**Kick-off: vertical take-off survey drone**

Quarry and land surveyors want to map several square kilometres per flight from sites with no runway. They need an electric fixed-wing drone that takes off and lands vertically. We plan to build 70 a year.

What it must do:
- Carry up to 2 kg of payload. The standard one is a 220 g mapping camera, body 70 x 64 x 38 mm, with a 62 mm lens standing 22.5 mm out of its underside and two M3 holes in one end face. Payloads are changed without tools.
- Cruise at about 70 km/h for 59 minutes on one charge, at 600 W. Customers' chargers suit packs of 22.2 V nominal.
- Take off at no more than 8.5 kg with full payload, and still be able to lift 1.25 times its weight on a nearly empty pack.
- Withstand 3 g gusts, and the motors being cut at touchdown at full weight.
- Span no more than 1.8 m. It comes apart with hand tools into a case 900 mm long inside.
- Any motor, or the electronics that drive it, is changed in the field without cutting or soldering a wire.
- Work from -10 to +40 °C, in rain and dust to IP54.

Cost: materials and bought parts under €5,500 per aircraft, without the camera. Tooling for the whole aircraft must stay under €15,000.

We are a small plastics and machining workshop. Nobody here lays up glass or carbon laminate, and we won't hire for it.

Please come back with a layout, the main sizes, how each piece is made, and an honest verdict on each point above.

## Design

**Hovering without a hinge**

I plan for 7.8 kg at take-off, or 77 N: 2 kg of payload and an estimated 5.8 kg for everything else, wiring and paint included. The first question is how the same aircraft hovers and cruises.

Four upright rotors and a pusher would work, but the fifth motor and propeller add about 130 g, and four stopped propellers drag through the whole cruise. Tilting rotors avoid that, but each pivot has to hold 30 N of thrust while three heavy motor wires flex through it. That makes four more mechanisms to maintain at a quarry.

I fix all four motors instead, with their thrust lines 52° above the floor. The aircraft pitches 38° nose-up to hover and levels out to cruise. There are no tilt drives, ailerons or elevator; rotor speeds do all the steering. In cruise, 0.62 of the thrust pulls forward and 0.79 lifts. The price is that air meets the discs at a slant, and only flight tests will show what that costs.

The propellers are 10 x 6 inch. Four discs have 0.203 m², so ideal hover power is 76.5^1.5 / √(2 x 1.225 x 0.203) = 950 W, and perhaps twice that from the battery. Twelve-inch propellers would need less, but with the booms 440 mm apart their tips would pass about 3 mm from the pod. The 10-inch ones leave more than 25 mm.

With the battery forward, hover asks about 22 N and 0.37 N m of each front motor, and 16 N and 0.27 N m of each rear one. The 3115 outrunner gives 0.36 N m continuously and 0.5 N m at 47 A, which is about 30 N. In trim the front pair reaches its limit first: 30/22 gives 1.36 times the weight.

**What the wing lifts**

The two panels taper from 236 to 164 mm chord. With the narrow centre wing they make 0.289 m². At 70 km/h the air's pressure is 232 Pa, so carrying 77 N alone would need a lift coefficient of 1.1, close to stall for this section. The slanted rotors help: each newton of drag comes with 1.28 N of lift. At an estimated 12 N of drag the wing needs about 0.9. The stabiliser, 586 x 163 mm, has an inverted section.

The flight time asks for 600 W x 0.98 h = 588 Wh, and each minute of hover for about 950 x 2 / 60 = 32 Wh more. A pack of 27 Ah holds 599 Wh, which cruise alone would all but use up. I take six lithium-ion cells in series, 22.2 V and 30 Ah: 666 Wh in 213 x 91 x 72 mm and about 2.61 kg. The pack lies ahead of the payload bay, so the two balance about the wing.

**Booms that are also legs**

A central tail boom would need outriggers for the motors and a separate undercarriage. Two S-shaped booms carry motors, legs, fins and stabiliser in one structure. The front motors pull from above; the rear ones push from below.

At 38° nose-up, the boom tails hang 27 mm below the rear feet. I let them touch first and make their last 36 mm solid; then the aircraft rocks forward on its rubber feet. If the motors are cut at that moment, the body falls 75 mm on the front feet: 5.7 J into two legs of an estimated 9 N/mm, or 227 N each. At the root of the leg's spigot, 190 mm behind the foot, that is 43 N m and about 23 MPa, taking the section as an ellipse. Sintered nylon bears about 45.

The booms are hollow, curved and full of seats. Bent metal tube would need a bracket at each of these, and moulds would take the tooling money. Nylon powder printing needs no tools. A whole boom is too long for our machine, so it comes in three lengths joined by bonded, tapered spigots. The front one is 36 mm long and cross-pinned; the rear one is 15 mm.

Each motor sits on a 3 mm aluminium plate. A 1.5 mm phenolic shim under it keeps heat out of the nylon.

**Skins on a small tooling budget**

Injection moulds for skins over half a metre long would break the €15,000 limit several times over. Vacuum forming needs one simple hollow tool per shape. Wing and stabiliser skins are 0.8 mm ASA, bonded over laser-cut plywood ribs. One panel's skins weigh about 0.232 m² x 0.8 mm x 1.07 = 200 g; printed at the 1.1 mm I use on the centre wing, they would weigh 260 g. The hull and the two cover halves are formed too. Printing is kept for pieces full of seats and sockets, such as the booms, the centre wing, the root boxes and the frame round the payload bay. Fins and shims are cut from sheet, plates, heat sinks and studs machined, feet moulded.

**One tube through the middle**

A 16 x 14 mm carbon joiner slides through centre wing and booms and 154 mm into each panel. A panel lifts about 30 N in level flight, centred 272 mm out. At 3 g its 90 N bends the joiner most where the body hangs on it, 46 mm from the middle: 90 N x 456 mm is 41 N m, or 247 MPa if the tube carries it alone. The panel's 12 x 10 mm spar would see 279 MPa even if it took the whole root moment of 24 N m. Carbon tube with lengthwise fibres takes 500 or more.

A 5 mm dowel sets the incidence. One M4 screw holds each boom, and a snap-in pin locks each panel to a stud. ASA moves far more than carbon: 30 K shifts a skin 1.6 mm along its spar. So the spar is bonded only at the root, slides elsewhere, and has 2.5 mm free at its end.

**Dry boards, unbroken wires**

A printed box on the centre wing holds the power board, autopilot, radio and air data sensor under a gasketed hood with a membrane vent. Four potted 50 A controllers lie outside it, two a side, under finned aluminium heat sinks in the airstream. They plug in through foam collars. The autopilot holds the total to 172 A, because the battery connector peaks at 180 A. There is no main fuse on the motor rail: a blown one would drop the aircraft. A short must trip the pack's own protection, and 172 A must not.

Motor wires cross the boom joint in blind-mating plugs. Further bullet connectors lie beside each controller and each motor, with enough slack to be pulled out and parted by hand. To change a controller, I take off its heat sink, draw it out 13 mm and lift it.

The payload hangs on a hatch with two M4 thumb screws. The bay's opening is square in front and pointed behind, so the hatch fits one way only.

**Putting it together**

Frame, formers and tray are bonded into the hull, then centre wing and box go on top. The boards are fitted and closed in before the controllers. Each boom is bonded with its wires inside, and its motors follow. Booms slide on the joiner, then the panels; the stabiliser is screwed on across the booms. Payload, battery, cover and propellers come last.

**Check against the brief**

- Payload: the camera's 64 mm body fits between cheeks 70 mm apart, and two thumb screws need no tools: both met. Carrying 2 kg at 3 g is to be tested on the bracket.
- Take-off mass: 7.8 kg estimated against 8.5. Payload and battery are 4.6 kg of it; the rest could grow by a fifth. Met. The 5.48 kg listed, camera included, is a budget; the shells come out about 0.3 kg heavier, and wiring and paint add 0.25 kg.
- 59 minutes: not shown. With two minutes of hover they take 588 + 2 x 32 = 652 of 666 Wh. Only 14 Wh are left, and each further minute of hover takes about three minutes off the cruise. It all rests on cruising at 600 W; what the pack's weight adds to that has to be tested. Frost and ageing eat into the margin, so a larger pack has to be worked out.
- 70 km/h at 600 W: to be tested.
- Lift reserve: 1.36 by calculation. On a spent pack of 18.3 V the motors' no-load speed, 900 x 18.3 = 16,500 rpm, still lies above the 14,000 needed, but the reserve there is to be tested.
- 3 g: the carbon tubes hold; nylon boxes and glue lines are to be tested.
- Motors cut at touchdown: the front spigots hold at 23 of 45 MPa if both feet land together. One foot alone, the drop from the tails' first touch and the legs' motor wells have to be worked out; the wing joint is to be tested.
- Span: 1,636 mm of 1,800 over the airspeed probe's holder. Met.
- Case: the longest piece is a boom, about 790 mm of 900. Met.
- Field changes: every motor and controller unplugs. Met.
- Temperature: the spar's float covers the skins' movement; the other joints and the pack's output in frost are to be tested.
- IP54: to be tested.
- Cost: not costed. Parts have to be priced against €5,500, nine forming tools and the feet's mould against €15,000. Formed skins, tool-free printing and bought tubes serve it.
- Workshop: no laminating, since the carbon is bought as tube. Met.

These weak spots stay open. Front motors hover at 0.37 N m, just over the 0.36 they hold continuously and well under their 0.5 N m peak; their heat after two minutes of hover at +40 °C has to be tested, and may call for larger motors. Landing on the tails leaves the fins only about 5 mm clear, so their lower edges must be cut higher. At take-off the feet slide forward before they lift, so it needs about a metre of clear, even ground ahead. That isn't strictly vertical; I must ask whether you accept it. Losing one motor in hover loses the aircraft. It could fall on someone, so the flight manual, still unwritten, must set a zone under and around the whole flight, sized by height and speed, with nobody in it, and no aircraft is released without that manual.

design.py (build123d, millimetres) builds the pieces and their assembly, and ends with product, the parts list, where each made piece names the folder of its shop programs. Its other words: bodies: what moves as one, the first standing still; joins: how the copies of a body hold; joints: a tree, each at 0 in the pose drawn; cables: drawn only; order: each copy with the way it comes from, and how far; show: about six seconds of the product at work; carries: the load of its use; yearly: how many are made in a year; spec: the ratings, loads, sizes and flows of such a product; drives: what moves each axis; tools: tool points with their payload; balances: it walks, flies, swims or balances. Part 1 of 4:

FILE: design.py
"""007, a fixed-rotor VTOL drone, standing on its four feet. x forward, y to port, z up."""
import math
from bisect import bisect
from functools import cache
from itertools import accumulate, pairwise

from build123d import *


PORT, STARBOARD = 1, -1
SIDES = (PORT, STARBOARD)
UPPER, LOWER = 1, -1

# ---- Shop allowances
SKIN = 0.8                     # wall of wing and stabiliser skins
SEAM = 0.09                    # half of the glue line between two formed halves
BOND = 0.18                    # glue line between a skin and what lies inside it
GLUE = 0.1                     # glue line between printed or cut pieces
PUSH = 0.2                     # play of a bore that is bonded or pushed on once
SLIDE = 0.3                    # play of the joints that are made in the field
DRAIN_D, LIMBER_D = 2.5, 6     # ways out for rain water
LEAD_IN = 0.6
CLEAR = {2.2: 2.6, 3: 3.4, 4: 4.5}        # clearance holes
COUNTERSINK = 6.8              # for ISO 10642 M3
PILOT, PILOT_DEPTH = 1.8, 6.5  # for 2.2 tapping screws
INSERT_HOLE, INSERT_LENGTH, INSERT_DEPTH, BOSS_D = {3: 4, 4: 5.6}, 6, 8, 7.5   # heat-set brass inserts
SLEEVE = 1.5                   # printed wall round a pin or socket
LINING = 1.1                   # printed wall that only backs a skin or a carbon tube
PEG_H = 2.5                    # how far a printed peg, which places one bonded piece on another, enters it
PLY = 3
FAR = 300                      # a cut that runs clear through

# ---- Wing. Places on it are (x, z) from the root's leading edge, along the chord
SPAN = 1620
INCIDENCE = 3
WING = Pos(20, 0, 151) * Rot(0, -INCIDENCE, 0)
BOOM_Y = 220
ROOT_FACE = 10.5               # from a boom's middle to its flat wing faces
ROOT_Y = BOOM_Y + ROOT_FACE
PANEL = SPAN / 2 - ROOT_Y
ROOT_CHORD, TIP_CHORD, SWEEP = 236, 164, 30
WING_FOIL = (0.115, 0.025)     # thickness and camber, as parts of the chord
TRAIL = 0.6                    # half of a trailing edge's thickness
TIP_CAP, TIP_SPIGOT, TIP_POCKET = 6, 8, 2.5   # the tips are hollow caps of their own
TIP_HOLLOW = (0.04, 0.85)      # from and to, as parts of the chord
# Lightening windows: from and to as parts of the chord, then the rim left round them
ROOT_WINDOWS = [(0.06, 0.12), (0.555, 0.62), (0.73, 0.78)], 4
BOX_WINDOWS = [(0.08, 0.24), (0.585, 0.71)], 5
RIB_WINDOWS = [(0.1, 0.17), (0.59, 0.7)], 4.5
RIB_YS = (260, 365, 470)
ROOT_RIBS = ((0, 3), (76, 2.5), (153, 4))   # place and thickness
JOINER, JOINER_D, JOINER_BORE, JOINER_REACH = (-84, 7), 16, 14, 154
# The joiner slides through the body. Foam buffers in its ends centre it between the panels' blind bores, and give as the nylon shrinks in frost
BUFFER_IN, BUFFER_OUT, BUFFER_FITTED = 10, 6, 4
SPAR, SPAR_D, SPAR_BORE = (-114, 4), 12, 10                           # carries the panel's bending by itself
# A spar is bonded at one place and slides in all the others, since 40 K move the skins 2.1 along it
SPAR_SOCKET, SPAR_FLOAT = 16, 2.5
NOSE_TUBE_D, NOSE_TUBE_BORE, NOSE_TUBE_ENDS = 6, 4, ((-4.2, 0.1), (-34, 0.3))   # backs the seam at the leading edge
DRAIN_U, DRAIN_YS = 0.85, (12, 555)                                   # in the lower skins
DOWEL, DOWEL_D, DOWEL_LENGTH = (-160, 8), 5, 45
STUD, STUD_D, STUD_IN, STUD_OUT = (-51, 6), 8, 12, 14
BOOM_SCREW, BOOM_SCREW_LENGTH, BOOM_SCREW_HEAD = (-150, 8.5), 20, 7.6
# Each motor crosses the field joint in an MR60 pair, three 3.5 mm contacts in a keyed shell; the aerial in a blind-mate SMP pair
PLUG, PLUG_PITCH, PLUG_SIZE, PIN_PITCH = (-116, 8.5), 21, (20.5, 8), 6
PLUG_LENGTH, PLUG_NOSE, SOCKET_LENGTH, SOCKET_DEPTH = 10, 8, 16, 6
PLUG_FLOAT, PLUG_WINDOW = 0.4, (39, 5.4)                              # silicone bed of the wing's plugs; wire way in the shoulder behind each half
COAX_PLUG, COAX_PLUG_D, COAX_NOSE = (-141, 8.5), 5, (3.2, 3.5)
BULLET_D, BULLET_LENGTH, BULLET_PITCH = 5, 20, 5.6                    # sleeved 3.5 mm bullets in the phase leads
BULLET_ROW, BULLET_REACH = (-90.5, 81), 24                            # the controllers' lie beside their slots, a motor's this far from its well
LOCK_Y, LOCK_SEAT, LOCK_POST_D, LOCK_TAIL = 6.8, 18.6, 8, 26
LOCK_HEAD, LOCK_NECK = (9, 6), (6, 2, 3.2)                            # the head is undercut for two fingers: neck across, its top, the undercut's top
LOCK_D, LOCK_FOOT, LOCK_SLIT, LOCK_ARM, LOCK_POINT = 5, -0.5, 1.4, 9.5, 3
BARB, BARB_W, BARB_RAMP = 0.45, 3.2, 0.8                              # a ramp, so that a straight pull of 5 to 15 N frees the pin
STUD_EYE_D, STUD_EYE_Y = 6.2, LOCK_Y - PUSH                           # passes the barbs
TAIL_W, TAIL_DEPTHS, TAIL_SOLE = 3, (2.6, 2.4, 1.6), (0.2, -0.7, -3.4)   # the lock pin's tail, which lies along the skin: at root, middle and end
HOSE_D, HOSE_HOLE, HOSE_WAY, HOSE_KNEE_Y = 4, 5, (-99, 7), 46
HOSE_RISE, HOSE_SWAY, HOSE_ARCH = 62, 8, 42
HOSE_SWELL_D = 4.6             # where it is stretched over the nipple
PROBE_PEG, PROBE_PEG_D, PROBE_OUT = (-68, 5), 6, 11
HOLDER_D, HOLDER_TAIL, HOLDER_TAPER, HOLDER_STEM = 10, 21, 7, (22, 8)
PROBE_D, PROBE_BORE, PROBE_LENGTH, PROBE_NOSE, PROBE_IN = 3, 2, 72, 8, 6

# ---- Centre wing: y, chord, thickness
CENTRE_LEAD = (-60, 8.5)
CENTRE_HALF = BOOM_Y - ROOT_FACE
CENTRE_ROWS = [(0, 150, 25), (30, 149, 25), (55, 141, 24), (85, 135, 23), (130, 131, 23), (CENTRE_HALF, 130, 23)]
CENTRE_WALL = 1.1
CENTRE_RIBS = ((0, 2), (150, 2), (CENTRE_HALF - 3.5, 3.5))
# The rib over the keel frame's collar hangs the body on the joiner: place and thickness, then x, z and corner radius of its window for the leads
KEEL_RIB, KEEL_RIB_WINDOW = (46.4, 2), [(-127, 145.5, 2), (-105, 145.5, 3), (-105, 162, 3), (-127, 157.5, 3)]
HEEL_X, HEEL_DEPTH = -143, 13                              # solid corner that takes the boom's screw and dowel
WIRE_WAY = (-119, 8.5), (50, 15, 5)                        # through the inner ribs
ROOT_DOWEL, ROOT_DOWEL_D, ROOT_DOWEL_LENGTH = (-170, 8.5), 4, 20   # clocks one half on the other
KEEL_PEG, KEEL_PEG_D, BOX_PEG, BOX_PEG_D = (-100, 42.5), 6, (-105.5, 58), 4
PUCK, PUCK_D, PUCK_H, PUCK_PAD_D = (-95, 118, 167), 45, 12, 39
FITTING, FITTING_LEAN, FITTING_LENGTH, FITTING_ROOT, FITTING_DS = (-97, 177, 165), 45, 12, 10, (16, 7.2)
NIPPLE_GRIP, NIPPLE_HOLE = 7, 6                            # the brass tube stands out of the fitting at both ends, for a hose each
PHASE_SLOTS, PHASE_SLOT_SIZE = [(-76.5, 60.5), (-91.5, 60.5)], (11, 24)   # one under each controller, for its leads and their bullets
NOSE_VENT, NOSE_VENT_D = (-69, 8.5), 6                     # lets the powder out of the front cells
LOOM_HOLE, LOOM_HOLE_D, GROMMET_LIP = (-120, 20), 14, 2

# ---- Boom, from foot to tail: x, z, half depth, half width, fullness of the section, wall of its back and belly
BOOM_ROWS = [(215, 12, 10, 10, 2, 1.8), (204, 44, 10, 10, 2, 1.8), (176, 76, 11, 10, 2.1, 2), (135, 107, 14, 10, 2.2, 2.6),
             (80, 137, 18.5, 10, 2.4, 3), (25, 155, 21, 10, 2.6, 3.5), (-55, 160, 23, 10, 2.7, 3.3), (-130, 150, 23, 10, 2.7, 2.4),
             (-195, 145, 22, 10, 2.6, 1.8), (-250, 157, 19, 10, 2.4, 1.8), (-315, 202, 13, 10, 2.2, 1.8), (-372, 253, 10.5, 9.5, 2.1, 1.8),
             (-430, 276, 11, 9, 2.1, 1.6), (-490, 268, 11, 9, 2.1, 1.6), (-535, 248.5, 10.5, 8.5, 2, 1.6), (-559.5, 226, 8.5, 8, 2, 1.6)]
FRONT_SEAM, REAR_SEAM = 5, 9   # rows at which the boom is split to fit the printer
BOOM_WALL, TAIL_DOME = 1.5, 6  # wall of its flanks
TAIL_SKID = 36                 # solid length of the tail's end, which touches first in a vertical landing
BOOM_SPIGOT, SPIGOT_TAPER, SOCKET_WALL, SPIGOT_WALL = 15, (0.14, 0.04), 2.1, 1.5   # at the rear seam
# The front leg's spigot is as strong as the boom, and flares into its shoulder: how far behind the seam, then the socket's wall at back and flank
LEG_SPIGOT = [(0, 1, 1), (3, 2, 2), (36, 5, 2.5)]
LEG_BORE, LEG_NECK = [(0, 11.5, 5.8), (37, 13.5, 5.8)], 24        # the wires' way through it, and how far ahead the wall begins to thicken
SEAM_PIN, SEAM_PIN_D, SEAM_PIN_LENGTH = (-22, 4), 3, 18           # through socket and spigot, behind the panel's root
LEG_ROWS = [(-222, 12, 10, 10, 2, 1.8), (-214, 46, 10, 9.8, 2, 1.8), (-194, 84, 11.5, 9.2, 2.1, 1.8),
            (-166, 118, 14, 8.4, 2.2, 1.8), (-136, 148, 17, 7.4, 2.2, 1.8)]   # rear leg
LEG_SOLID = 32                 # length of its top that runs into the boom
FOOT_R, FOOT_RIM, FOOT_CUP = 12, 13.2, 4
BLISTER, BLISTER_SIZE, BLISTER_TURN = (107, 101), (40, 15), 27
BLISTER_ROWS = [(0, -1.5), (1.5, -0.3), (5, 0.3), (12, 0.5)]      # height and swell
AERIAL, AERIAL_OUT, AERIAL_HALF, SMA_HOLE = (-20, 163), 15, 78, 6.5
SMA_THREAD, SMA_BOSS_D, SMA_IN = 6, 11, 6                         # SMA bulkhead jack
AERIAL_TURN = {PORT: 133, STARBOARD: 47}

# ---- Rotors
TILT = 52                      # thrust line above the floor
FRONT_SEAT, REAR_SEAT = (147, 123.5), (-315, 171)
SEAT_SIZE, SHIM_T = (55, 29), 1.5                                 # the shim keeps the motor's heat from the nylon
SEAT_ROWS = [(4.5, 55, 28), (7.5, 58, 25), (11, 64, 20), (15, 72, 12)]   # depth, length and width of the seat as it flows into the boom
WELL_ROWS = [(1, 12, 13), (-4, 12, 12.2), (-16, 12, 5.5)]         # height, half length, half width; it passes a bullet pair
EARS, EAR_R, PLATE_T, PLATE_WAIST, PLATE_POINT = 22, 5, 3, (8, 14), 31
MOTOR_PCD, MOTOR_SCREW_LENGTH, SHAFT_HOLE = 19, 6, 8              # the 19 mm M3 motor pattern
NOTCH_W, NOTCH_Y = 8, 9.5      # for the motor's leads
BELL_D, BELL_Z, VANES, PROP_SEAT = 37, (4.5, 24), 14, 31
SHAFT_D, SHAFT_TOP, MOTOR_FOOT = 5, 49, 3.5
STATOR_D, STATOR_Z, SLOTS, POLES = 31, (6.5, 21.5), 12, 14
BEARING_D, BEARING_W, BEARING_ZS, TUBE_D = 11, 5, (3, 18), 13.4   # bearings 685
PROP_D, PROP_PITCH, HUB_D, HUB_H = 254, 152, 16, 9                # 10 x 6 inch
BLADE_ROWS = [(5, 11, 7), (14, 14, 5.5), (28, 24, 4), (46, 28, 3.2), (66, 25, 2.6), (88, 19.5, 2),
              (108, 13.5, 1.4), (121, 9.5, 1.1), (PROP_D / 2, 5.5, 0.8)]   # radius, chord, thickness
# name, side, front, hand seen from above (1 anticlockwise), blade angle from straight ahead
ROTORS = [("front port", PORT, True, -1, 47), ("front starboard", STARBOARD, True, 1, 42),
          ("rear port", PORT, False, 1, 40), ("rear starboard", STARBOARD, False, -1, 42)]

# ---- Stabiliser, an inverted section; places on it are (x, z) from its leading edge
STAB = Pos(-391, 0, 312) * Rot(0, -INCIDENCE, 0)
STAB_SPAN, STAB_CHORD, STAB_FOIL = 586, 163, (0.1, -0.03)
STAB_SCREWS, STAB_SCREW_LENGTH = (-50, -102), 16
STAB_SPAR, STAB_SPAR_D, STAB_SPAR_BORE = (-72, -4.6), 8, 6
STAB_NOSE_TUBE = (-5.8, -0.6)
STAB_RIB_YS = (-110, 0, 110)
STAB_BOSS_D, STAB_BOSS_Z = 8.5, (-6.5, 3.3)
STAB_WINDOWS = [(0.14, 0.36), (0.52, 0.62)], 4.3
MOUNT_WINDOWS = [(0.11, 0.23), (0.515, 0.555)], 2.4
MOUNT_W = 13
SADDLE_X, SADDLE_ROWS = -76, [(-33, 100, 11), (-21, 83, 13), (-7, 80, 13)]   # height, length, width

# ---- Fins: corners as x, z, radius
FIN_T, LUG_T, LUG_R, LUG_ROOT_R, FIN_SCREW_LENGTH = 1.5, 3, 4.5, 9, 10
UPPER_FIN = [(-403, 287.5, 1.5), (-385, 298.5, 7), (-387, 310.5, 1.5), (-324, 314, 56), (-275, 253, 95),
             (-275, 197, 4), (-302, 212, 100), (-371, 275.5, 95)]
LOWER_FIN = [(-547.5, 222.5, 6), (-499.5, 193, 18), (-462, 226, 140), (-433, 262.5, 5), (-497, 258.5, 150)]
UPPER_LUGS, LOWER_LUGS = [(-374, 283), (-302, 226)], [(-521, 236), (-450, 256)]

# ---- Cover: x, half width, top, height of the widest line
COVER_ROWS = [(-225, 44, 203, 134), (-130, 47, 222, 138), (-60, 52, 226, 141), (0, 57, 216, 143),
              (60, 62, 208, 143), (130, 66, 200, 142), (228, 69, 186, 136)]
COVER_TAIL, COVER_NOSE = (115, 2.05), (88, 2.45)    # length and fullness of each end
COVER_FULL, COVER_WALL, COVER_DRAFT = 2.9, 0.8, 2
COVER_TAPER = (0.2, 0.05)      # drop and growth of its hollow: the wall thins from crown to lower edge
# Its lower edge as x, z, radius; the corners of the wing slot have the router's radius
COVER_EDGE = [(-235, 128, 0), (-204, 128, 8), (-186, 159, 5.5), (-109, 179.5, 3), (-97, 191, 5.5), (-40, 195, 19),
              (-36, 134, 30), (45, 107, 250), (115, 101, 250), (240, 104, 0)]
SPINE_T, SPINE_DEPTH = 4, 8
CATCHES, CATCH_D, CATCH_H, CATCH_SLOT = [(-178, 166), (190, 157)], 16, 16, 6
SPINE_TABS, TAB_W = (16, 13), 10
CUP_D, CUP_DEPTH, CUP_CONE, CUP_FOOT = 25, 5, 3, 6                           # the cone finds a catch from 3.9 aside
MAGNET_D, MAGNET_H = 12, 4     # two pairs hold 60 N; the air lifts the cover with 15 N at top speed

# ---- Hull and what it carries
RIM_Z, HULL_WALL, HULL_DRAFT, HULL_BILGE = 138, 1.4, 1.5, 20
HULL_PLAN = [(200, 49.5, 28), (-135, 49.5, 90), (-208, 21, 25)]   # x, half width, corner radius
KEEL_LINE = [(-165, 69.5), (20, 75.5), (205, 96.5)]
STERN, STERN_R = (-215, 100), 70                                  # the keel sweeps up to this point
BATTERY_SIZE, BATTERY_X, TRAY_Z, TRAY_W = (213, 91, 72), -38, 108, 82
FORMER_XS, STRAP_XS, STRAP_W, STRAP_T = (6, 62, 140), (20, 100), 20, 0.8
BULKHEAD_XS, BULKHEAD_T = (-167, BATTERY_X - 3), 3
BULKHEAD_WINDOW, WINDOW_Z, COLLAR_LIP, COLLAR_BEAM = (52, 30, 8), 113, 9, 6
LEAD_HOLE, LEAD_HOLE_D = (-40.5, 100), 8                          # passes the rangefinder's plug beside the bay
TRAY_X, TRAY_RIM, TRAY_BAR = -2, 15, 7.5                          # the tray leaves the rangefinder free
PAD_SIZE, PAD_FITTED, PAD_Z = (6, 24, 24), 4, 113                 # foam that takes up the pack's length
NOSE_HOLES, NOSE_HOLE_D, NOSE_WEB_T, NOSE_WEB_FOOT = (24, 121), 22, 5, 108
# The bay takes a payload of 120 x 66 x 55; a gimbal or scanner takes the hatch's place on the same two screws and hangs below it.
# Its opening is square in front and pointed behind, so that a hatch enters one way only
BAY_PLAN = [(-26, 38, 8), (-142, 38, 20), (-163, 33.5, 10), (-180, 11, 8)]
BAY_SCREW_XS, BAY_SEAT_Z, BAY_BOSS, COAMING_T, COAMING_Z = (-33, -172), 84, 10, 2, 88
BAY_LIMBER = (-132, 74.5)
THUMB_LENGTH, THUMB_COLLAR, THUMB_DISC = 12, (8, 6), (16, 3.5)    # DIN 464 M4: collar and disc, across and high
HATCH_WALL, HATCH_PLAY, HATCH_GRIP = 1.8, 0.5, 6.5
CAMERA_X, CAMERA_Z, CAMERA_SIZE, CAMERA_GRAMS = -102, 93, (70, 64, 38), 220
LENS_D, LENS_LENGTH, CAMERA_SCREWS = 62, 22.5, (20, 110)          # a 16 mm pancake lens
BRACKET_T, BRACKET_RIM, CHEEK_T, CHEEK_HEEL = 3, 6, 2.5, -135
RANGER_X, RANGER_Z, RANGER_SIZE, RANGER_EARS, RANGER_WINDOW = -12, 79, (15, 28, 16), 18, (13, 26)
# Static pressure comes from a flush port in each flank, so that a sideslip cancels; they meet in a tee on the rear bulkhead
TEE, TEE_ARM, TEE_SOCKET, STATIC_LENGTH = (-169, 0, 133.5), 13, (3, 8), 26

# ---- Avionics box on the centre wing: a tub that all plugs enter from outside, and a hood that is screwed down on a gasket
BOX_PLAN = [(-42, 36, 7), (-118, 36, 20), (-163, 22, 7)]
BOX_SKIRT, EAR_SKIRT, BOX_FLOOR, BOX_WALL, BOX_RIM, RIM_DEPTH = 146, 156, 168.5, 1.4, 3, 2
BOX_TOP, BOX_SLOPE = 200, 9    # its rim falls aft, from above the battery's plug to below the cover's tail
BOX_SCREW, BOX_SCREW_LENGTH, BOX_FOOT_Z = (-55, 41), 9.5, 170     # a foot ahead of each heat sink is screwed to the wing
GASKET_T, GASKET_FITTED, SEAL_T = 2, 1.4, 3                       # closed-cell EPDM foam
SEAL_LAND, SEAL_GRIP = 1.6, 0.7                                   # of the foam collars round the plugs
LID_TOP, LID_WALL, LID_FLANGE, LID_DRAFT, LID_TAIL = 207.7, 1.2, 2, 12, (-133, 194)    # its top falls from this x to this z
LID_SCREWS, LID_LUG_D = [(-7, 38.8), (-7, -38.8), (-109, 29.4), (-109, -29.4)], 5.2    # along the rim
VENT_D, VENT_T, VENT_HOLE = 20, 0.3, 12                           # the box follows the air outside within 0.1 s
EAR_SETBACK, TRAY_PLAY, MODULE_BOSS_D, CUP_WEB_T = 1, 0.5, 5.5, 4
SINK_X, SINK_SIZE, SINK_CORNER, SINK_BASE, SINK_H = -84, (52, 39), 8, 2, 4.5
SINK_FINS, FIN_PITCH, SINK_FIN_T = 6, 5, 2
SINK_SCREW, SINK_WELL_D = (22, 25.5), 4.8                         # the screws lie on the line of the gap pads' push, sunk between two fins
SINK_NOTCH = (19.5, 11, 5.5)   # round the controllers' plugs: half length, depth, radius
ESC_SIZE, ESC_XS, ESC_Y = (16, 26, 5), (SINK_X + 8.5, SINK_X - 8.5), 48
ESC_DRAW = 13                  # with its heat sink off, a controller is drawn out this far, plug and all, and lifted
GAP_PAD_T, GAP_PAD_FITTED = 1.5, 1                                # between a controller and its heat sink
SINK_Z = BOX_FLOOR + ESC_SIZE[2] + GAP_PAD_FITTED
BOARD_T, BOARD_X, BOARD_HOLES = 1.6, SINK_X, (21, 27)
POWER_Z, POWER_ENDS, BOARD_W = 178, (-29, 38), 62
PILOT_SIZE = (50, BOARD_W)
# Each controller plugs through the box's wall into an XT60i socket under the power board's edge
OUTLET_SIZE, OUTLET_LENGTH, OUTLET_PLUG, OUTLET_NOSE, OUTLET_MOUTH = (15.5, 8), 18, 12, 7, BOARD_W / 2
OUTLET_LEGS, OUTLET_LEG_D = (3.6, OUTLET_MOUTH - 16.3), 2.5
OUTLET_POLES = {"GND": 1, "signal": 0, "VBAT": -1}                # across an XT60i; minus lies on the side of its cut corners
SIGNAL_LEG_Y, SIGNAL_SLOT = OUTLET_LEGS[1] + 3.65, (2, 1)
BATTERY_D, SUPPLY_D, PHASE_D, COAX_D, CORE_D = 5, 2.6, 2.4, 1.6, 0.9   # leads: 8 AWG, 14 AWG twice, RG178, 26 AWG
SIGNAL_D = 2.2                                                    # a controller's twisted pair
STANDOFF_H, STANDOFF_FLATS, STANDOFF_STUD = 10, 5.5, 6
DAMPER_D, DAMPER_H, DAMPER_STUD = 7, 9, 5                         # the autopilot has 2 of room to sway each way
EAR_T = 1.6                    # screw ears of the bought modules
# The battery's QS8 pair; the socket stands on the power board on two ribs
INLET_SIZE, INLET_LENGTH, INLET_NOSE, INLET_X, INLET_LIFT = (32, 15), 20, 14, -45.5, 2
INLET_LEGS, INLET_LEG_D, INLET_RIB_XS, INLET_RIB_W = (-51.5, 8), 5, (-60.5, -47), 2
RADIO, RADIO_SIZE, AIRSPEED, AIRSPEED_SIZE = (-141, -9), (24, 18, 9), (-141, 10), (18, 14, 9)


# ======== Curves and bodies that the pieces are cut from

def curve(rows, knots):
    """A natural cubic spline through every column of the rows, as a function of the knot value."""
    h = [b - a for a, b in pairwise(knots)]

    def bends(v):
        m = [0.0] * len(v)
        for _ in range(40):
            for i in range(1, len(v) - 1):
                kink = (v[i + 1] - v[i]) / h[i] - (v[i] - v[i - 1]) / h[i - 1]
                m[i] = (6 * kink - h[i - 1] * m[i - 1] - h[i] * m[i + 1]) / (2 * (h[i - 1] + h[i]))
        return m

    columns = [(v, bends(v)) for v in zip(*rows)]

    def at(s):
        i = min(max(bisect(knots, s) - 1, 0), len(h) - 1)
        b = (s - knots[i]) / h[i]
        a = 1 - b
        return [a * v[i] + b * v[i + 1] + ((a ** 3 - a) * m[i] + (b ** 3 - b) * m[i + 1]) * h[i] ** 2 / 6 for v, m in columns]

    return at


def steps(start, end, count):
    return [start + (end - start) * k / count for k in range(count + 1)]


def spline(points, **ends):
    return Edge.make_spline([Vector(p) for p in points], parameters=list(range(len(points) + bool(ends.get("periodic")))), **ends)


def closed(first, *corners):
    """A wire from one edge, closed by straight lines through the corners."""
    return Wire([first, *(Edge.make_line(a, b) for a, b in pairwise([first @ 1, *corners, first @ 0]))])


def oval(angle, a, b, full):
    """A point of an oval with half axes a and b: fullness 2 is an ellipse, 3 nearly a rounded box."""
    c, s = math.cos(angle), math.sin(angle)
    r = (abs(c) ** full + abs(s) ** full) ** (-1 / full)
    return a * r * c, b * r * s


def hoop(plane, a, b, full=2.0):
    return Wire([spline([plane.from_local_coords(oval(t, a, b, full)) for t in steps(0, math.tau, 20)[:-1]], periodic=True)])


def outline(corners):
    """A face through corners (u, v, radius)."""
    face = Face(Wire.make_polygon([c[:2] for c in corners]))
    for u, v, radius in corners:
        if radius:
            face = face.fillet_2d(radius, [face.vertices().sort_by_distance((u, v, 0))[0]])
    return face if face.normal_at().Z > 0 else -face


def both_sides(plan):
    return outline([*plan, *((x, -y, r) for x, y, r in reversed(plan))])


def pear(big, big_r, small, small_r):
    """A face round two circles."""
    lean = math.atan2(big[1] - small[1], big[0] - small[0])
    open_by = math.acos((small_r - big_r) / math.dist(big, small))
    a, b = ([Vector(x + r * math.cos(lean + t), z + r * math.sin(lean + t)) for t in turns]
            for (x, z), r, turns in ((big, big_r, (-open_by, 0, open_by)), (small, small_r, (open_by, math.pi, -open_by))))
    return Face(Wire([Edge.make_three_point_arc(*a), Edge.make_line(a[2], b[0]), Edge.make_three_point_arc(*b), Edge.make_line(b[2], a[0])]))


def grown(face, amount):
    return Face(face.outer_wire().offset_2d(amount)) if amount else face


def prism(face, z0, z1):
    return Solid.extrude(Pos(0, 0, z0) * face, (0, 0, z1 - z0))


def facing(origin, z, x=None):
    return Plane(origin, x_dir=x, z_dir=z).location


def across(y, frame=Location()):
    """The sketch plane across the span at y: u is x and v is z; it looks to starboard."""
    return Plane(frame * Plane.XZ.offset(-y).location)


def rod(place, d, y0, y1, frame=Location()):
    """A round bar along the span at place (x, z)."""
    return frame * Solid.make_cylinder(d / 2, y1 - y0, Plane((place[0], y0, place[1]), z_dir=(0, 1, 0)))


def bore(place, d, mouth, end, frame=Location()):
    """A hole along the span, with a lead-in at its mouth."""
    way = Plane((place[0], mouth, place[1]), z_dir=(0, end - mouth, 0))
    return frame * Solid.make_cylinder(d / 2, abs(end - mouth), way).fuse(Solid.make_cone(d / 2 + LEAD_IN, d / 2, LEAD_IN, way))


def slotted(place, d, mouth, end, frame=Location()):
    """A bore that is a little longer along the chord, for a dowel that only sets the incidence."""
    way = Plane((place[0], mouth, place[1]), x_dir=(1, 0, 0), z_dir=(0, end - mouth, 0))
    rings = [way.offset(depth) * both_sides([(way_x * (r + SLIDE), r, r - GLUE) for way_x in (1, -1)]).outer_wire()
             for depth, r in ((0, d / 2 + LEAD_IN), (LEAD_IN, d / 2), (abs(end - mouth), d / 2))]
    return frame * Solid.make_loft(rings, ruled=True)


def post(x, y, d, z0, z1, frame=Location()):
    return frame * Solid.make_cylinder(d / 2, z1 - z0, Plane((x, y, z0)))


def peg(x, y, d, root, tip):
    """An upright peg with a lead-in at its tip."""
    way = Plane((x, y, tip), z_dir=(0, 0, root - tip))
    return Solid.make_cone(d / 2 - LEAD_IN, d / 2, LEAD_IN, way).fuse(Solid.make_cylinder(d / 2, abs(root - tip) - LEAD_IN, way.offset(LEAD_IN)))


def block(x0, x1, y0, y1, z0, z1, frame=Location()):
    return frame * Solid.make_box(x1 - x0, abs(y1 - y0), z1 - z0, Plane((x0, min(y0, y1), z0)))


def slab(x0, x1, z0=0.0, z1=FAR):
    """All that lies between two stations of the pod."""
    return block(x0, x1, -FAR, FAR, z0, z1)


def handed(shape, side):
    return shape if side == PORT else shape.mirror(Plane.XZ)


# ---- Aerofoils. A foil is (leading edge x, chord, thickness, camber)

def foil_point(foil, u, face, inset=0.0):
    """(x, z) on the upper or lower face of a four-digit section at the part u of its chord, inset along the normal."""
    lead, chord, thick, camber = foil

    def on(v):
        half = 5 * thick * (0.2969 * v ** 0.5 - 0.126 * v - 0.3516 * v ** 2 + 0.2843 * v ** 3 - 0.1036 * v ** 4)
        mean = camber * (1 - ((v - 0.4) / (0.4 if v < 0.4 else 0.6)) ** 2)
        return lead - v * chord, chord * (mean + face * half) + face * TRAIL * v

    (x, z), (x1, z1) = on(u), on(u + 1e-9)
    run = math.hypot(x1 - x, z1 - z)
    return x - inset * face * (z1 - z) / run, z + inset * face * (x1 - x) / run


def foil_face(foil, y, face, inset=0.0, end=1.0):
    return [Vector(x, y, z) for x, z in (foil_point(foil, end * (1 - math.cos(t)), face, inset) for t in steps(0, math.pi / 2, 14))]


def last_u(holds):
    """The last part of the chord at which a condition holds."""
    u, step = 0.5, 0.25
    for _ in range(16):
        u, step = u + step * holds(u + step), step / 2
    return u


def foil_wire(foil, y, inset=0.0, tail=1.2):
    """The whole section; an inset one ends where it is as thin as tail."""
    end = last_u(lambda u: foil_point(foil, u, UPPER, inset)[1] - foil_point(foil, u, LOWER, inset)[1] > tail) if inset else 1.0
    return closed(spline(foil_face(foil, y, UPPER, inset, end)[::-1] + foil_face(foil, y, LOWER, inset, end)[1:]))


def skin_edge(foil, y, face, inset=0.0):
    """The outer or inner line of one skin, from the seam at the leading edge aft."""
    end = last_u(lambda u: face * foil_point(foil, u, face, inset)[1] > SEAM) if inset else 1.0
    points = foil_face(foil, y, face, inset, end)
    for k in (0, -1) if inset else (0,):
        points[k] = Vector(points[k].X, y, face * SEAM)
    return spline(points)


def skin_wire(foil, y, face):
    outer, inner = skin_edge(foil, y, face), skin_edge(foil, y, face, SKIN)
    heel = Vector((outer @ 1).X, y, face * SEAM)
    return Wire([outer, Edge.make_line(outer @ 1, heel), Edge.make_line(heel, inner @ 1), inner, Edge.make_line(inner @ 0, outer @ 0)])


def panel_foil(y):
    return (-SWEEP * y / PANEL, ROOT_CHORD + (TIP_CHORD - ROOT_CHORD) * y / PANEL, *WING_FOIL)


def stab_foil(_y=0):
    return (0, STAB_CHORD, *STAB_FOIL)


def foil_loft(foil_at, y0, y1, inset=0.0, tail=1.2):
    return Solid.make_loft([foil_wire(foil_at(y), y, inset, tail) for y in (y0, y1)], ruled=True)


def pocket_wire(foil, y):
    """The room inside a tip's lining."""
    upper, lower = ([Vector(x, y, z) for x, z in (foil_point(foil, u, face, SKIN + BOND + LINING) for u in steps(*TIP_HOLLOW, 10))] for face in (UPPER, LOWER))
    return Wire([spline(upper), Edge.make_line(upper[-1], lower[-1]), spline(lower), Edge.make_line(lower[0], upper[0])])


def tip_cap(foil_at, y, spar, spar_d):
    """A rounded tip from y outward, with a hollow spigot that enters the skins and a socket in which the spar's end slides."""
    lead, chord, thick, camber = foil_at(y)
    rounds = [(math.sin(t) / math.sin(1.35), math.cos(t)) for t in steps(0, 1.35, 5)]
    cap = Solid.make_loft([foil_wire((lead - 2 * (1 - f), chord - 3 * (1 - f), thick * f, camber), y + TIP_CAP * out) for out, f in rounds])
    spigot = foil_loft(foil_at, y - TIP_SPIGOT, y + 1, SKIN + BOND, 2)
    web = block(spar[0] - LINING / 2, spar[0] + LINING / 2, y - FAR, y + FAR, -FAR, FAR)
    pockets = Solid.make_loft([pocket_wire(foil_at(at), at) for at in (y - TIP_SPIGOT - 1, y + TIP_POCKET)], ruled=True).cut(web)
    socket = rod(spar, spar_d + 2 * LINING, y - SPAR_SOCKET, y + TIP_POCKET)
    return cap.fuse(spigot).cut(pockets).fuse(socket).cut(bore(spar, spar_d + SLIDE, y - SPAR_SOCKET, y))


def windows(foil, spans, rim):
    """Lightening slots in a rib, each between two parts of the chord."""
    def end(u):
        (x, top), (_, bottom) = foil_point(foil, u, UPPER), foil_point(foil, u, LOWER)
        return (x, (top + bottom) / 2), (top - bottom) / 2 - rim

    return [pear(*end(a), *end(b)) for a, b in spans]


def nose_notch(place):
    """What the nose tube at this place takes off a rib: a shallow cradle with blunt horns."""
    r = NOSE_TUBE_D / 2 + BOND
    return Pos(*place) * (Face(Wire.make_circle(r)) + Pos(1.5 * r, 0) * Face.make_rect(4 * r, 4 * r))


CENTRE_CURVE = curve(CENTRE_ROWS, [row[0] for row in CENTRE_ROWS])


def centre_foil(y):
    _, chord, thick = CENTRE_CURVE(y)
    return CENTRE_LEAD[0], chord, thick / chord, 0


@cache
def centre_body(inset=0.0, y0=0.0, y1=CENTRE_HALF):
    """The port half of the centre wing, in its place."""
    return WING * Pos(0, 0, CENTRE_LEAD[1]) * Solid.make_loft([foil_wire(centre_foil(y), y, inset) for y in steps(y0, y1, 8)])


def centre_skin(x, y, face):
    """The height of the centre wing's upper or lower face over a place on the floor."""
    foil, along = centre_foil(y), (WING.inverse() * Pos(x, 0, WING.position.Z)).position.X
    _, z = foil_point(foil, (foil[0] - along) / foil[1], face)
    return (WING * Pos(along, 0, z + CENTRE_LEAD[1])).position.Z


def under_centre_wing(x0, x1, z1):
    """The room below the centre wing's lower face, less a glue line."""
    wires = []
    for y in steps(-60, 60, 8):
        line = [Vector(x, y, z + CENTRE_LEAD[1] - GLUE) for x, z in (foil_point(centre_foil(abs(y)), u * u, LOWER) for u in steps(0.1, 1, 12))]
        wires.append(closed(spline(line), (x0, y, line[-1].Z), (x0, y, z1), (x1, y, z1), (x1, y, line[0].Z)))
    return WING * Solid.make_loft(wires)


# ---- Boom

class Spine:
    """A tube along a curve in the boom's middle plane, from rows of x, z, half depth, half width, fullness and wall."""

    def __init__(self, rows):
        self.knots = [0, *accumulate(math.dist(a[:2], b[:2]) for a, b in pairwise(rows))]
        self.at, self.length = curve(rows, self.knots), self.knots[-1]

    def plane(self, s):
        """Across the tube at s: z runs along it, x to its back, y to port."""
        (x, z, *_), (x1, z1, *_) = self.at(s), self.at(s + 0.01)
        return Plane((x, 0, z), x_dir=(z1 - z, 0, x - x1), z_dir=(x1 - x, 0, z1 - z))

    def section(self, s, shrink=1.0):
        _, _, deep, wide, full, _ = self.at(s)
        return hoop(self.plane(s), deep * shrink, wide * shrink, full)

    def lining(self, s, more=0.0):
        _, _, deep, wide, full, wall = self.at(s)
        return hoop(self.plane(s), deep - wall - more, wide - BOOM_WALL - more, full)

    def tube(self, s0, s1):
        return Solid.make_loft([self.section(s) for s in steps(s0, s1, round((s1 - s0) / 18))])

    def hollow(self, s0, s1):
        return Solid.make_loft([self.lining(s) for s in steps(s0, s1, round((s1 - s0) / 18))])

    def cone(self, s, rows, more=0.0):
        """A straight, tapered joint at the seam s. Rows: how far behind it, and how far inside the seam's back and flank."""
        _, _, deep, wide, full, _ = self.at(s)
        return Solid.make_loft([hoop(self.plane(s).offset(t), deep - back - more, wide - flank - more, full) for t, back, flank in rows], ruled=True)

    def nearest(self, place):
        return min(steps(0, self.length, 900), key=lambda s: math.dist(self.at(s)[:2], place))


BOOM, LEG = Spine(BOOM_ROWS), Spine(LEG_ROWS)
FRONT_S, REAR_S = BOOM.knots[FRONT_SEAM], BOOM.knots[REAR_SEAM]
THRUST = Vector(math.cos(math.radians(TILT)), 0, math.sin(math.radians(TILT)))
AHEAD = Vector(THRUST.Z, 0, -THRUST.X)   # in the rotor discs, forward and down


def tail_spigot(start, end):
    """Rows of the rear seam's joint."""
    return [(t, SOCKET_WALL + SPIGOT_TAPER[0] * t, SOCKET_WALL + SPIGOT_TAPER[1] * t) for t in (start, end)]


def seat_plane(front):
    """The underside of a motor's plate, which lies on the seat's shim; z points to the motor."""
    x, z = FRONT_SEAT if front else REAR_SEAT
    return Plane((x, 0, z), x_dir=AHEAD, z_dir=THRUST if front else -THRUST)


def seat_hoop(plane, long, wide):
    return hoop(plane, long / 2, wide / 2, 2.1)


def seat_body(seat):
    """The boat-shaped pad that swells out of the boom under a motor."""
    return Solid.make_loft([seat_hoop(seat.offset(-depth), *size) for depth, *size in [(SHIM_T, *SEAT_SIZE), *SEAT_ROWS]])


def seat_bosses(seat):
    return [post(x, 0, BOSS_D, -INSERT_DEPTH - 1.5, -1, seat.offset(-SHIM_T).location) for x in (-EARS, EARS)]


def seat_holes(seat):
    """The well for the motor's leads, and the holes for two M3 inserts."""
    well = Solid.make_loft([hoop(seat.offset(z), a, b, 3) for z, a, b in WELL_ROWS], ruled=True)
    return [well, *(post(x, 0, INSERT_HOLE[3], -INSERT_DEPTH - SHIM_T, 1, seat.location) for x in (-EARS, EARS))]


# ---- Pod

COVER_CURVE = curve(COVER_ROWS, [row[0] for row in COVER_ROWS])


def cover_rows(inset=0.0):
    """Sections of the cover from tail to nose: x, half width, half height, middle height."""
    (tail, tail_full), (nose, nose_full) = COVER_TAIL, COVER_NOSE
    x0, x1 = COVER_ROWS[0][0] + tail, COVER_ROWS[-1][0] - nose
    turns = steps(0, math.radians(84), 9)
    spots = [(x0 - dx, f) for f, dx in (oval(t, 1, tail - inset, tail_full) for t in reversed(turns))]
    spots += [(x, 1) for x in steps(x0, x1, 15)[1:-1]]
    spots += [(x1 + dx, f) for f, dx in (oval(t, 1, nose - inset, nose_full) for t in turns)]
    drop, growth = COVER_TAPER if inset else (0, 0)
    return [(x, (wide - inset) * f, (top - mid - inset + growth) * f, mid - drop)
            for (x, f), (_, wide, top, mid) in ((spot, COVER_CURVE(spot[0])) for spot in spots)]


def cover_arch(x, wide, high, mid, y0):
    """One section of the port half, from the top of the plane y0 round to its bottom."""
    lean = math.tan(math.radians(COVER_DRAFT))
    points = [Vector(x, y, mid + z * (1 - lean * y / high)) for z, y in (oval(t, high, wide, COVER_FULL) for t in steps(0, math.pi, 16))]
    points[0].Y = points[-1].Y = y0
    return spline(points)


@cache
def cover_body(inset=0.0, y0=0.0):
    return Solid.make_loft([closed(cover_arch(*row, y0)) for row in cover_rows(inset)])


@cache
def hull_body(inset=0.0, top=RIM_Z):
    """The hull's form: a drafted tub with a rockered bottom and round bilges."""
    grow = (top - RIM_Z) * math.tan(math.radians(HULL_DRAFT))
    with BuildPart() as tub:
        with BuildSketch(Plane.XY.offset(top)):
            add(both_sides(HULL_PLAN))
            if abs(grow - inset) > 1e-6:
                offset(amount=grow - inset)
        extrude(amount=KEEL_LINE[0][1] - top - 5, taper=HULL_DRAFT)
        with BuildSketch(Plane.XZ):
            with BuildLine():
                keel = ThreePointArc(*KEEL_LINE)
                Polyline(keel @ 1, (KEEL_LINE[-1][0], 0), (STERN[0], 0), STERN, keel @ 0)
            make_face()
            fillet(vertices().sort_by_distance((*KEEL_LINE[0], 0))[0], STERN_R)
            if inset:
                offset(amount=inset)
        extrude(amount=HULL_PLAN[0][1] + 5, both=True, mode=Mode.SUBTRACT)
        bottom = [edge for face in tub.faces() if face.normal_at().Z < -0.5 for edge in face.edges()]
        fillet([edge for edge in bottom if bottom.count(edge) == 1], HULL_BILGE - inset)
    return tub.part


# ======== Wing panels: origin at the root's leading edge

SKIN_ENDS = (BOND, PANEL - TIP_CAP - BOND)
NOSE_TUBE_YS = (sum(ROOT_RIBS[0]) + BOND, PANEL - TIP_CAP - TIP_SPIGOT - BOND)
PANELS = {side: Pos(0, side * ROOT_Y, 0) * WING for side in SIDES}
FITTING_PLANE = Plane(FITTING, x_dir=(1, 0, 0), z_dir=Vector(0, 0, 1).rotate(Axis.X, -FITTING_LEAN))
HOSE_KNEE, HOSE_CROWN = Vector(HOSE_WAY[0], HOSE_KNEE_Y, HOSE_WAY[1]), FITTING_PLANE.from_local_coords((HOSE_SWAY, 0, HOSE_RISE))
SKIN_REACH = 25                # from where a hole in a skin starts inside it to the open air


def skin_holes(face, side):
    """Each as a plane that looks out through a port skin, and a diameter. Post and hose are sealed in theirs with the skin's glue."""
    if face == LOWER:
        return [(Plane((foil_point(panel_foil(y), DRAIN_U, LOWER)[0], y, 1), z_dir=(0, 0, -1)), DRAIN_D) for y in DRAIN_YS]
    hose = Plane(HOSE_KNEE, z_dir=Plane(PANELS[PORT]).to_local_coords(HOSE_CROWN) - HOSE_KNEE)
    return [(Plane((STUD[0], LOCK_Y, STUD[1])), LOCK_POST_D + 2 * PUSH), *([(hose, HOSE_D + PUSH)] if side == PORT else [])]


def make_panel_skin(face, side):
    with BuildPart() as skin:
        add(Solid.make_loft([skin_wire(panel_foil(y), y, face) for y in SKIN_ENDS], ruled=True))
        add([Solid.make_cylinder(d / 2, SKIN_REACH, way) for way, d in skin_holes(face, side)], mode=Mode.SUBTRACT)
    return handed(skin.part, side)


def nose_tube_at(y):
    t = (y - NOSE_TUBE_YS[0]) / (NOSE_TUBE_YS[1] - NOSE_TUBE_YS[0])
    return tuple(a + (b - a) * t for a, b in zip(*NOSE_TUBE_ENDS))


@cache
def make_root_box(side=PORT):
    # Three ribs on the joiner's sleeve, with the seats of stud, lock pin and dowel
    if side == STARBOARD:
        return handed(make_root_box(), side)
    length = sum(ROOT_RIBS[-1])
    with BuildPart() as box:
        for y, thick in ROOT_RIBS:
            add(foil_loft(panel_foil, y, y + thick, SKIN + BOND, 2))
            with BuildSketch(across(y)):
                add(windows(panel_foil(y), *(BOX_WINDOWS if y else ROOT_WINDOWS)))
                if y:
                    add(nose_notch(nose_tube_at(y + thick / 2)))
            extrude(amount=-thick, mode=Mode.SUBTRACT)
        add([rod(JOINER, JOINER_D + 2 * LINING, 0, JOINER_REACH + BUFFER_FITTED + SLEEVE), rod(STUD, STUD_D + 4, 0, STUD_OUT + 2), rod(DOWEL, DOWEL_D + 2 * SLEEVE, 0, STUD_OUT + 2),
             rod(SPAR, SPAR_D + 2 * LINING, 0, SPAR_SOCKET)])
        add(post(STUD[0], LOCK_Y, LOCK_POST_D, LOCK_FOOT, LOCK_SEAT))
        add([bore(JOINER, JOINER_D + SLIDE, 0, JOINER_REACH + BUFFER_FITTED), bore(STUD, STUD_D + 2 * SLIDE, 0, length / 4),
             slotted(DOWEL, DOWEL_D + SLIDE, 0, length / 4), bore(SPAR, SPAR_D + PUSH, SPAR_SOCKET, SLEEVE), bore(SPAR, SPAR_D + SLIDE, length, length / 4),
             rod(HOSE_WAY, HOSE_HOLE, ROOT_RIBS[1][0], length)], mode=Mode.SUBTRACT)
        add(post(STUD[0], LOCK_Y, LOCK_D + PUSH, LOCK_FOOT - 1, LOCK_SEAT), mode=Mode.SUBTRACT)
    return box.part


def rib_hose(y):
    """Where the airspeed hose crosses the rib at y on its way from the joiner's end to the tip."""
    t = (y - RIB_YS[0]) / (RIB_YS[-1] - RIB_YS[0])
    return tuple(a + (b - a) * t for a, b in zip(HOSE_WAY, PROBE_PEG))


def make_panel_rib(y):
    # Cut flat, x along the chord and y up
    foil = panel_foil(y + PLY / 2)
    with BuildPart() as rib:
        with BuildSketch():
            add(Face(across(0).to_local_coords(foil_wire(foil, 0, SKIN + BOND, 2.5))))
            with Locations(SPAR):
                Circle((SPAR_D + SLIDE) / 2, mode=Mode.SUBTRACT)
            with Locations(rib_hose(y)):
                Circle(HOSE_HOLE / 2, mode=Mode.SUBTRACT)
            add([*windows(foil, *RIB_WINDOWS), nose_notch(nose_tube_at(y))], mode=Mode.SUBTRACT)
        extrude(amount=PLY)
    return rib.part


def make_panel_tip(side):
    y = PANEL - TIP_CAP
    with BuildPart() as tip:
        add(tip_cap(panel_foil, y, SPAR, SPAR_D))
        add(rod(PROBE_PEG, PROBE_PEG_D + 2 * SLEEVE, y - TIP_SPIGOT, y + TIP_POCKET))
        add(rod(PROBE_PEG, PROBE_PEG_D + PUSH, y - TIP_SPIGOT, PANEL + 1), mode=Mode.SUBTRACT)
    return handed(tip.part, side)


def make_tube(d, inside, length):
    with BuildPart() as tube:
        with BuildSketch():
            Circle(d / 2)
            Circle(inside / 2, mode=Mode.SUBTRACT)
        extrude(amount=length)
    return tube.part

def make_lock_pin():
    """Lies in double shear through root box and stud, and snaps under the box; origin under the head, the tail forward.

    It is drawn straight out by its head. The arms give across the tail's plane, so that the whole shank guides it in that plane.
    """
    r, barb, (head_d, head_h), (neck_d, neck_h, undercut_h) = LOCK_D / 2, LOCK_D / 2 + BARB, LOCK_HEAD, LOCK_NECK
    catch = LOCK_FOOT - PUSH - LOCK_SEAT
    point = catch - LOCK_POINT
    with BuildPart() as pin:
        with BuildSketch(Plane.XZ):
            Polygon((0, head_h), (0, point), (r - BARB, point), (barb, catch - 1.5 * BARB_RAMP), (barb, catch - BARB_RAMP), (r, catch),
                    (r, 0), (neck_d / 2, 0), (neck_d / 2, neck_h), (head_d / 2, undercut_h), (head_d / 2, head_h), align=None)
        revolve(axis=Axis.Z)
        fillet(pin.edges().sort_by(Axis.Z)[-1], 1.5)
        add(block(-LOCK_D, LOCK_D, -LOCK_SLIT / 2, LOCK_SLIT / 2, point, catch + LOCK_ARM), mode=Mode.SUBTRACT)
        add([block(x, x + LOCK_D, -LOCK_D, LOCK_D, point, catch) for x in (BARB_W / 2, -BARB_W / 2 - LOCK_D)], mode=Mode.SUBTRACT)
        with BuildSketch(Plane.XZ):
            with BuildLine():
                xs = steps(1, LOCK_TAIL, 2)
                sole = ThreePointArc(*zip(xs, TAIL_SOLE))
                back = ThreePointArc(*((x, z + deep - GLUE) for x, z, deep in zip(xs, TAIL_SOLE, TAIL_DEPTHS)))
                Line(sole @ 0, back @ 0)
                SagittaArc(back @ 1, sole @ 1, LEAD_IN)
            make_face()
        extrude(amount=TAIL_W / 2, both=True)
    return pin.part


def make_stud():
    # Bonded into the boom, with z outboard from the boom's wing face
    with BuildPart() as stud:
        with Locations((0, 0, -STUD_IN)):
            Cylinder(STUD_D / 2, STUD_IN + STUD_OUT, align=(Align.CENTER, Align.CENTER, Align.MIN))
        chamfer(stud.edges().filter_by(GeomType.CIRCLE), LEAD_IN)
        with BuildSketch(Plane.XZ):
            with Locations((0, STUD_EYE_Y)):
                Circle(STUD_EYE_D / 2)
        extrude(amount=STUD_D, both=True, mode=Mode.SUBTRACT)
    return stud.part


def make_probe_holder():
    """Origin on the tip, at its peg; the air turns the corner inside it and leaves through the peg. A screw stops the bore's rear end, through which it is cleared."""
    nose, tail, d = PROBE_NOSE, -HOLDER_TAIL, HOLDER_D
    with BuildPart() as holder:
        with BuildSketch(Plane.XY.shift_origin((0, PROBE_OUT))):
            add(outline([(tail, 0, 0), (nose, 0, 0), (nose, PROBE_D / 2 + 1, 0), (nose - HOLDER_TAPER, d / 2, 4), (tail, d / 2, 1)]))
        revolve(axis=Axis((0, PROBE_OUT, 0), (1, 0, 0)))
        with BuildSketch(across(0)):
            with Locations((nose + tail / 2 - d / 2, 0)):
                SlotOverall(*HOLDER_STEM)
        extrude(amount=-PROBE_OUT)
        add(rod((0, 0), PROBE_PEG_D, -TIP_CAP - TIP_SPIGOT, 0))
        add([rod((0, 0), HOSE_D + PUSH, -TIP_CAP - TIP_SPIGOT, -TIP_CAP), rod((0, 0), PROBE_BORE, -TIP_CAP, PROBE_OUT + 1.5)], mode=Mode.SUBTRACT)
        with BuildSketch(Plane.YZ.offset(nose)):
            with Locations((PROBE_OUT, 0)):
                Circle((PROBE_D + PUSH) / 2)
        extrude(amount=-PROBE_IN, mode=Mode.SUBTRACT)
        with BuildSketch(Plane.YZ):
            with Locations((PROBE_OUT, 0)):
                Circle(PILOT / 2)
        extrude(amount=HOLDER_TAIL, both=True, mode=Mode.SUBTRACT)
    return holder.part


# ======== Stabiliser: origin at the middle of its leading edge

STAB_END = STAB_SPAN / 2 - TIP_CAP
STAB_SKIN_ENDS = (BOND - STAB_END, STAB_END - BOND)
STAB_HOLES = [(x, side * BOOM_Y, STAB_BOSS_D + 0.5) for side in SIDES for x in STAB_SCREWS]


def make_stab_skin(face):
    with BuildPart() as skin:
        add(Solid.make_loft([skin_wire(stab_foil(), y, face) for y in STAB_SKIN_ENDS], ruled=True))
        with BuildSketch():
            for x, y, d in STAB_HOLES:
                with Locations((x, y)):
                    Circle(d / 2)
        extrude(amount=FAR, both=True, mode=Mode.SUBTRACT)
    return skin.part


def make_stab_rib():
    # Cut flat, x along the chord and y up
    with BuildPart() as rib:
        with BuildSketch():
            add(Face(across(0).to_local_coords(foil_wire(stab_foil(), 0, SKIN + BOND, 2.5))))
            with Locations(STAB_SPAR):
                Circle((STAB_SPAR_D + PUSH) / 2, mode=Mode.SUBTRACT)
            add([*windows(stab_foil(), *STAB_WINDOWS), nose_notch(STAB_NOSE_TUBE)], mode=Mode.SUBTRACT)
        extrude(amount=PLY)
    return rib.part


def make_stab_mount():
    """The rib over a boom: its two bosses stand flush in the upper skin and sit on those of the saddle."""
    low, high = STAB_BOSS_Z
    with BuildPart() as mount:
        add(foil_loft(stab_foil, -MOUNT_W / 2, MOUNT_W / 2, SKIN + BOND, 2))
        with BuildSketch(Plane.XZ):
            add([*windows(stab_foil(), *MOUNT_WINDOWS), nose_notch(STAB_NOSE_TUBE)])
        extrude(amount=MOUNT_W, both=True, mode=Mode.SUBTRACT)
        add([post(x, 0, STAB_BOSS_D, low, high) for x in STAB_SCREWS])
        add([post(x, 0, STAB_BOSS_D + 2 * SLIDE, -FAR, low) for x in STAB_SCREWS], mode=Mode.SUBTRACT)
        with Locations(*((x, 0, high) for x in STAB_SCREWS)):
            CounterSinkHole(CLEAR[3] / 2, COUNTERSINK / 2, counter_sink_angle=90)
        add(rod(STAB_SPAR, STAB_SPAR_D + PUSH, -MOUNT_W, MOUNT_W), mode=Mode.SUBTRACT)
    return mount.part


def make_stab_tip(side):
    with BuildPart() as tip:
        add(tip_cap(stab_foil, STAB_END, STAB_SPAR, STAB_SPAR_D))
    return handed(tip.part, side)


# ======== Booms: y from the boom's middle plane, x and z as in the aircraft

def make_boom_front():
    """Front leg and front motor seat, with the spigot that takes the landing; the same on both sides."""
    seat, seam, full = seat_plane(True), BOOM.plane(FRONT_S), BOOM_ROWS[FRONT_SEAM][4]
    blister = Plane(Pos(BLISTER[0], 0, BLISTER[1]) * Rot(0, BLISTER_TURN, 0))
    with BuildPart() as boom:
        add(BOOM.tube(0, FRONT_S))
        add(seat_body(seat))
        add(Solid.make_loft([hoop(blister.offset(z), *(size / 2 + swell for size in BLISTER_SIZE)) for z, swell in BLISTER_ROWS]))
        add(BOOM.cone(FRONT_S, LEG_SPIGOT, GLUE))
        add(BOOM.hollow(-1, FRONT_S - LEG_NECK), mode=Mode.SUBTRACT)
        add(Solid.make_loft([BOOM.lining(FRONT_S - LEG_NECK - 1, PUSH), *(hoop(seam.offset(t), a, b, full) for t, a, b in LEG_BORE)], ruled=True), mode=Mode.SUBTRACT)
        add(rod(SEAM_PIN, SEAM_PIN_D + PUSH, -ROOT_FACE, ROOT_FACE, WING), mode=Mode.SUBTRACT)
        add(seat_bosses(seat))
        add(seat_holes(seat), mode=Mode.SUBTRACT)
    return boom.part


@cache
def make_boom_middle(side=PORT):
    """Wing seat and rear leg, with the front leg's socket and the tail's spigot."""
    if side == STARBOARD:
        return handed(make_boom_middle(), side)
    face, head, (deep, *socket_end) = ROOT_FACE, BOOM_SCREW_HEAD, LEG_SPIGOT[-1]
    with BuildPart() as boom:
        add(BOOM.tube(FRONT_S, REAR_S))
        add(LEG.tube(0, LEG.length).cut(LEG.hollow(-1, LEG.length - LEG_SOLID)))
        add(WING * foil_loft(lambda y: panel_foil(0), 1, face))
        add(WING * Pos(0, 0, CENTRE_LEAD[1]) * foil_loft(lambda y: centre_foil(CENTRE_HALF), -face, -1))
        add(BOOM.hollow(FRONT_S + deep + 2, REAR_S - 4), mode=Mode.SUBTRACT)
        add(BOOM.cone(FRONT_S, [*LEG_SPIGOT, (deep + 8, *socket_end)]), mode=Mode.SUBTRACT)
        add(BOOM.cone(REAR_S, tail_spigot(0, BOOM_SPIGOT), GLUE))
        add(BOOM.cone(REAR_S, tail_spigot(-6, BOOM_SPIGOT + 1), GLUE + SPIGOT_WALL), mode=Mode.SUBTRACT)
        # Sleeves and seats of the field joint
        add([rod(place, d + 2 * SLEEVE + PUSH, y, face, WING) for place, d, y in (
            (JOINER, JOINER_D, -face), (DOWEL, DOWEL_D, -face), (BOOM_SCREW, head, -face), (STUD, STUD_D, face - STUD_IN - SLEEVE))])
        back = SOCKET_DEPTH - face
        add([*plug_pockets(-face, back + SLEEVE, SLEEVE), rod(AERIAL, SMA_BOSS_D, -face, SMA_IN - face)])
        add([bore(JOINER, JOINER_D + SLIDE, -face, face, WING), rod(DOWEL, DOWEL_D + PUSH, -face, face, WING),
             rod(BOOM_SCREW, CLEAR[4], -face, face, WING), rod(BOOM_SCREW, head, BOOM_SCREW_LENGTH - INSERT_LENGTH - face, face, WING),
             bore(STUD, STUD_D + PUSH, face, face - STUD_IN, WING), rod(AERIAL, SMA_HOLE, -face, -2),
             bore(SEAM_PIN, SEAM_PIN_D + GLUE, face, face - SEAM_PIN_LENGTH - 1, WING),
             *plug_pockets(-face, back, GLUE), *plug_windows(back, back + SLEEVE + GLUE)], mode=Mode.SUBTRACT)
    return boom.part


def plug_block(y0, y1, wide, high):
    return block(PLUG[0] - wide / 2, PLUG[0] + wide / 2, y0, y1, PLUG[1] - high / 2, PLUG[1] + high / 2, WING)


def plug_pockets(y0, y1, margin):
    """Round the two motor connectors, and round the aerial's."""
    return [plug_block(y0, y1, PLUG_PITCH + PLUG_SIZE[0] + 2 * margin, PLUG_SIZE[1] + 2 * margin), rod(COAX_PLUG, COAX_PLUG_D + 2 * margin, y0, y1, WING)]


def plug_windows(y0, y1):
    """The leads' ways through the shoulders behind them."""
    return [plug_block(y0, y1, *PLUG_WINDOW), rod(COAX_PLUG, COAX_NOSE[0], y0, y1, WING)]


@cache
def make_boom_tail(side=PORT):
    """Rear motor seat, fin lugs and the stabiliser's saddle."""
    if side == STARBOARD:
        return handed(make_boom_tail(), side)
    seat, dome = seat_plane(False), BOOM.length - TAIL_DOME
    spots = [(s, 1) for s in (*steps(REAR_S, dome - 16, 18), dome - 6)] + [(dome + TAIL_DOME * math.sin(t), math.cos(t)) for t in steps(0, 1.4, 4)]
    saddle = Solid.make_loft([hoop(Plane(STAB * Pos(SADDLE_X, 0, z)), a / 2, b / 2, 3.5) for z, a, b in SADDLE_ROWS])
    with BuildPart() as boom:
        add(Solid.make_loft([BOOM.section(s, shrink=f) for s, f in spots]))
        add(seat_body(seat))
        add(saddle.cut(STAB * Pos(0, 0, -BOND) * foil_loft(stab_foil, -MOUNT_W, MOUNT_W)))
        add([post(x, 0, STAB_BOSS_D, SADDLE_ROWS[1][0] + 1, STAB_BOSS_Z[0], STAB) for x in STAB_SCREWS])
        with BuildSketch(across(FIN_T / 2)):
            for lug in UPPER_LUGS + LOWER_LUGS:
                x, z, *_ = BOOM.at(BOOM.nearest(lug))
                add(pear((x, z), LUG_ROOT_R, lug, LUG_R))
            with Locations(*UPPER_LUGS, *LOWER_LUGS):
                Circle(CLEAR[3] / 2, mode=Mode.SUBTRACT)
        extrude(amount=-LUG_T)
        add(BOOM.hollow(REAR_S + BOOM_SPIGOT + 3, BOOM.length - TAIL_SKID), mode=Mode.SUBTRACT)
        add(BOOM.cone(REAR_S, tail_spigot(-1, BOOM_SPIGOT + 5)), mode=Mode.SUBTRACT)
        add(seat_bosses(seat))
        add(seat_holes(seat), mode=Mode.SUBTRACT)
        add([post(x, 0, INSERT_HOLE[3], STAB_BOSS_Z[0] - INSERT_DEPTH, 0, STAB) for x in STAB_SCREWS], mode=Mode.SUBTRACT)
    return boom.part


def make_foot():
    """A rubber cap over the end of a leg, whose end face lies at z = 0; rain that enters a motor's well drains through it."""
    leg = BOOM_ROWS[0][2] + 2 * GLUE
    with BuildPart() as foot:
        with BuildSketch(Plane.XZ):
            with BuildLine():
                sole = CenterArc((0, 0), FOOT_R, -90, 78)
                Polyline(sole @ 1, (FOOT_RIM, 0), (FOOT_RIM, FOOT_CUP - 2), (leg + 2 * LEAD_IN, FOOT_CUP), (leg + LEAD_IN, FOOT_CUP),
                         (leg, FOOT_CUP - 2), (leg, 0), (0, 0), sole @ 0)
            make_face()
        revolve(axis=Axis.Z)
        Hole(DRAIN_D / 2)
    return foot.part


def make_fin(corners, lugs):
    with BuildPart() as fin:
        with BuildSketch():
            add(outline(corners))
            with Locations(*lugs):
                Circle(CLEAR[3] / 2, mode=Mode.SUBTRACT)
        extrude(amount=FIN_T)
    return fin.part


MOTOR_HOLES = [(MOTOR_PCD / 2 * math.cos(t), MOTOR_PCD / 2 * math.sin(t)) for t in steps(math.pi / 4, 7 * math.pi / 4, 3)]
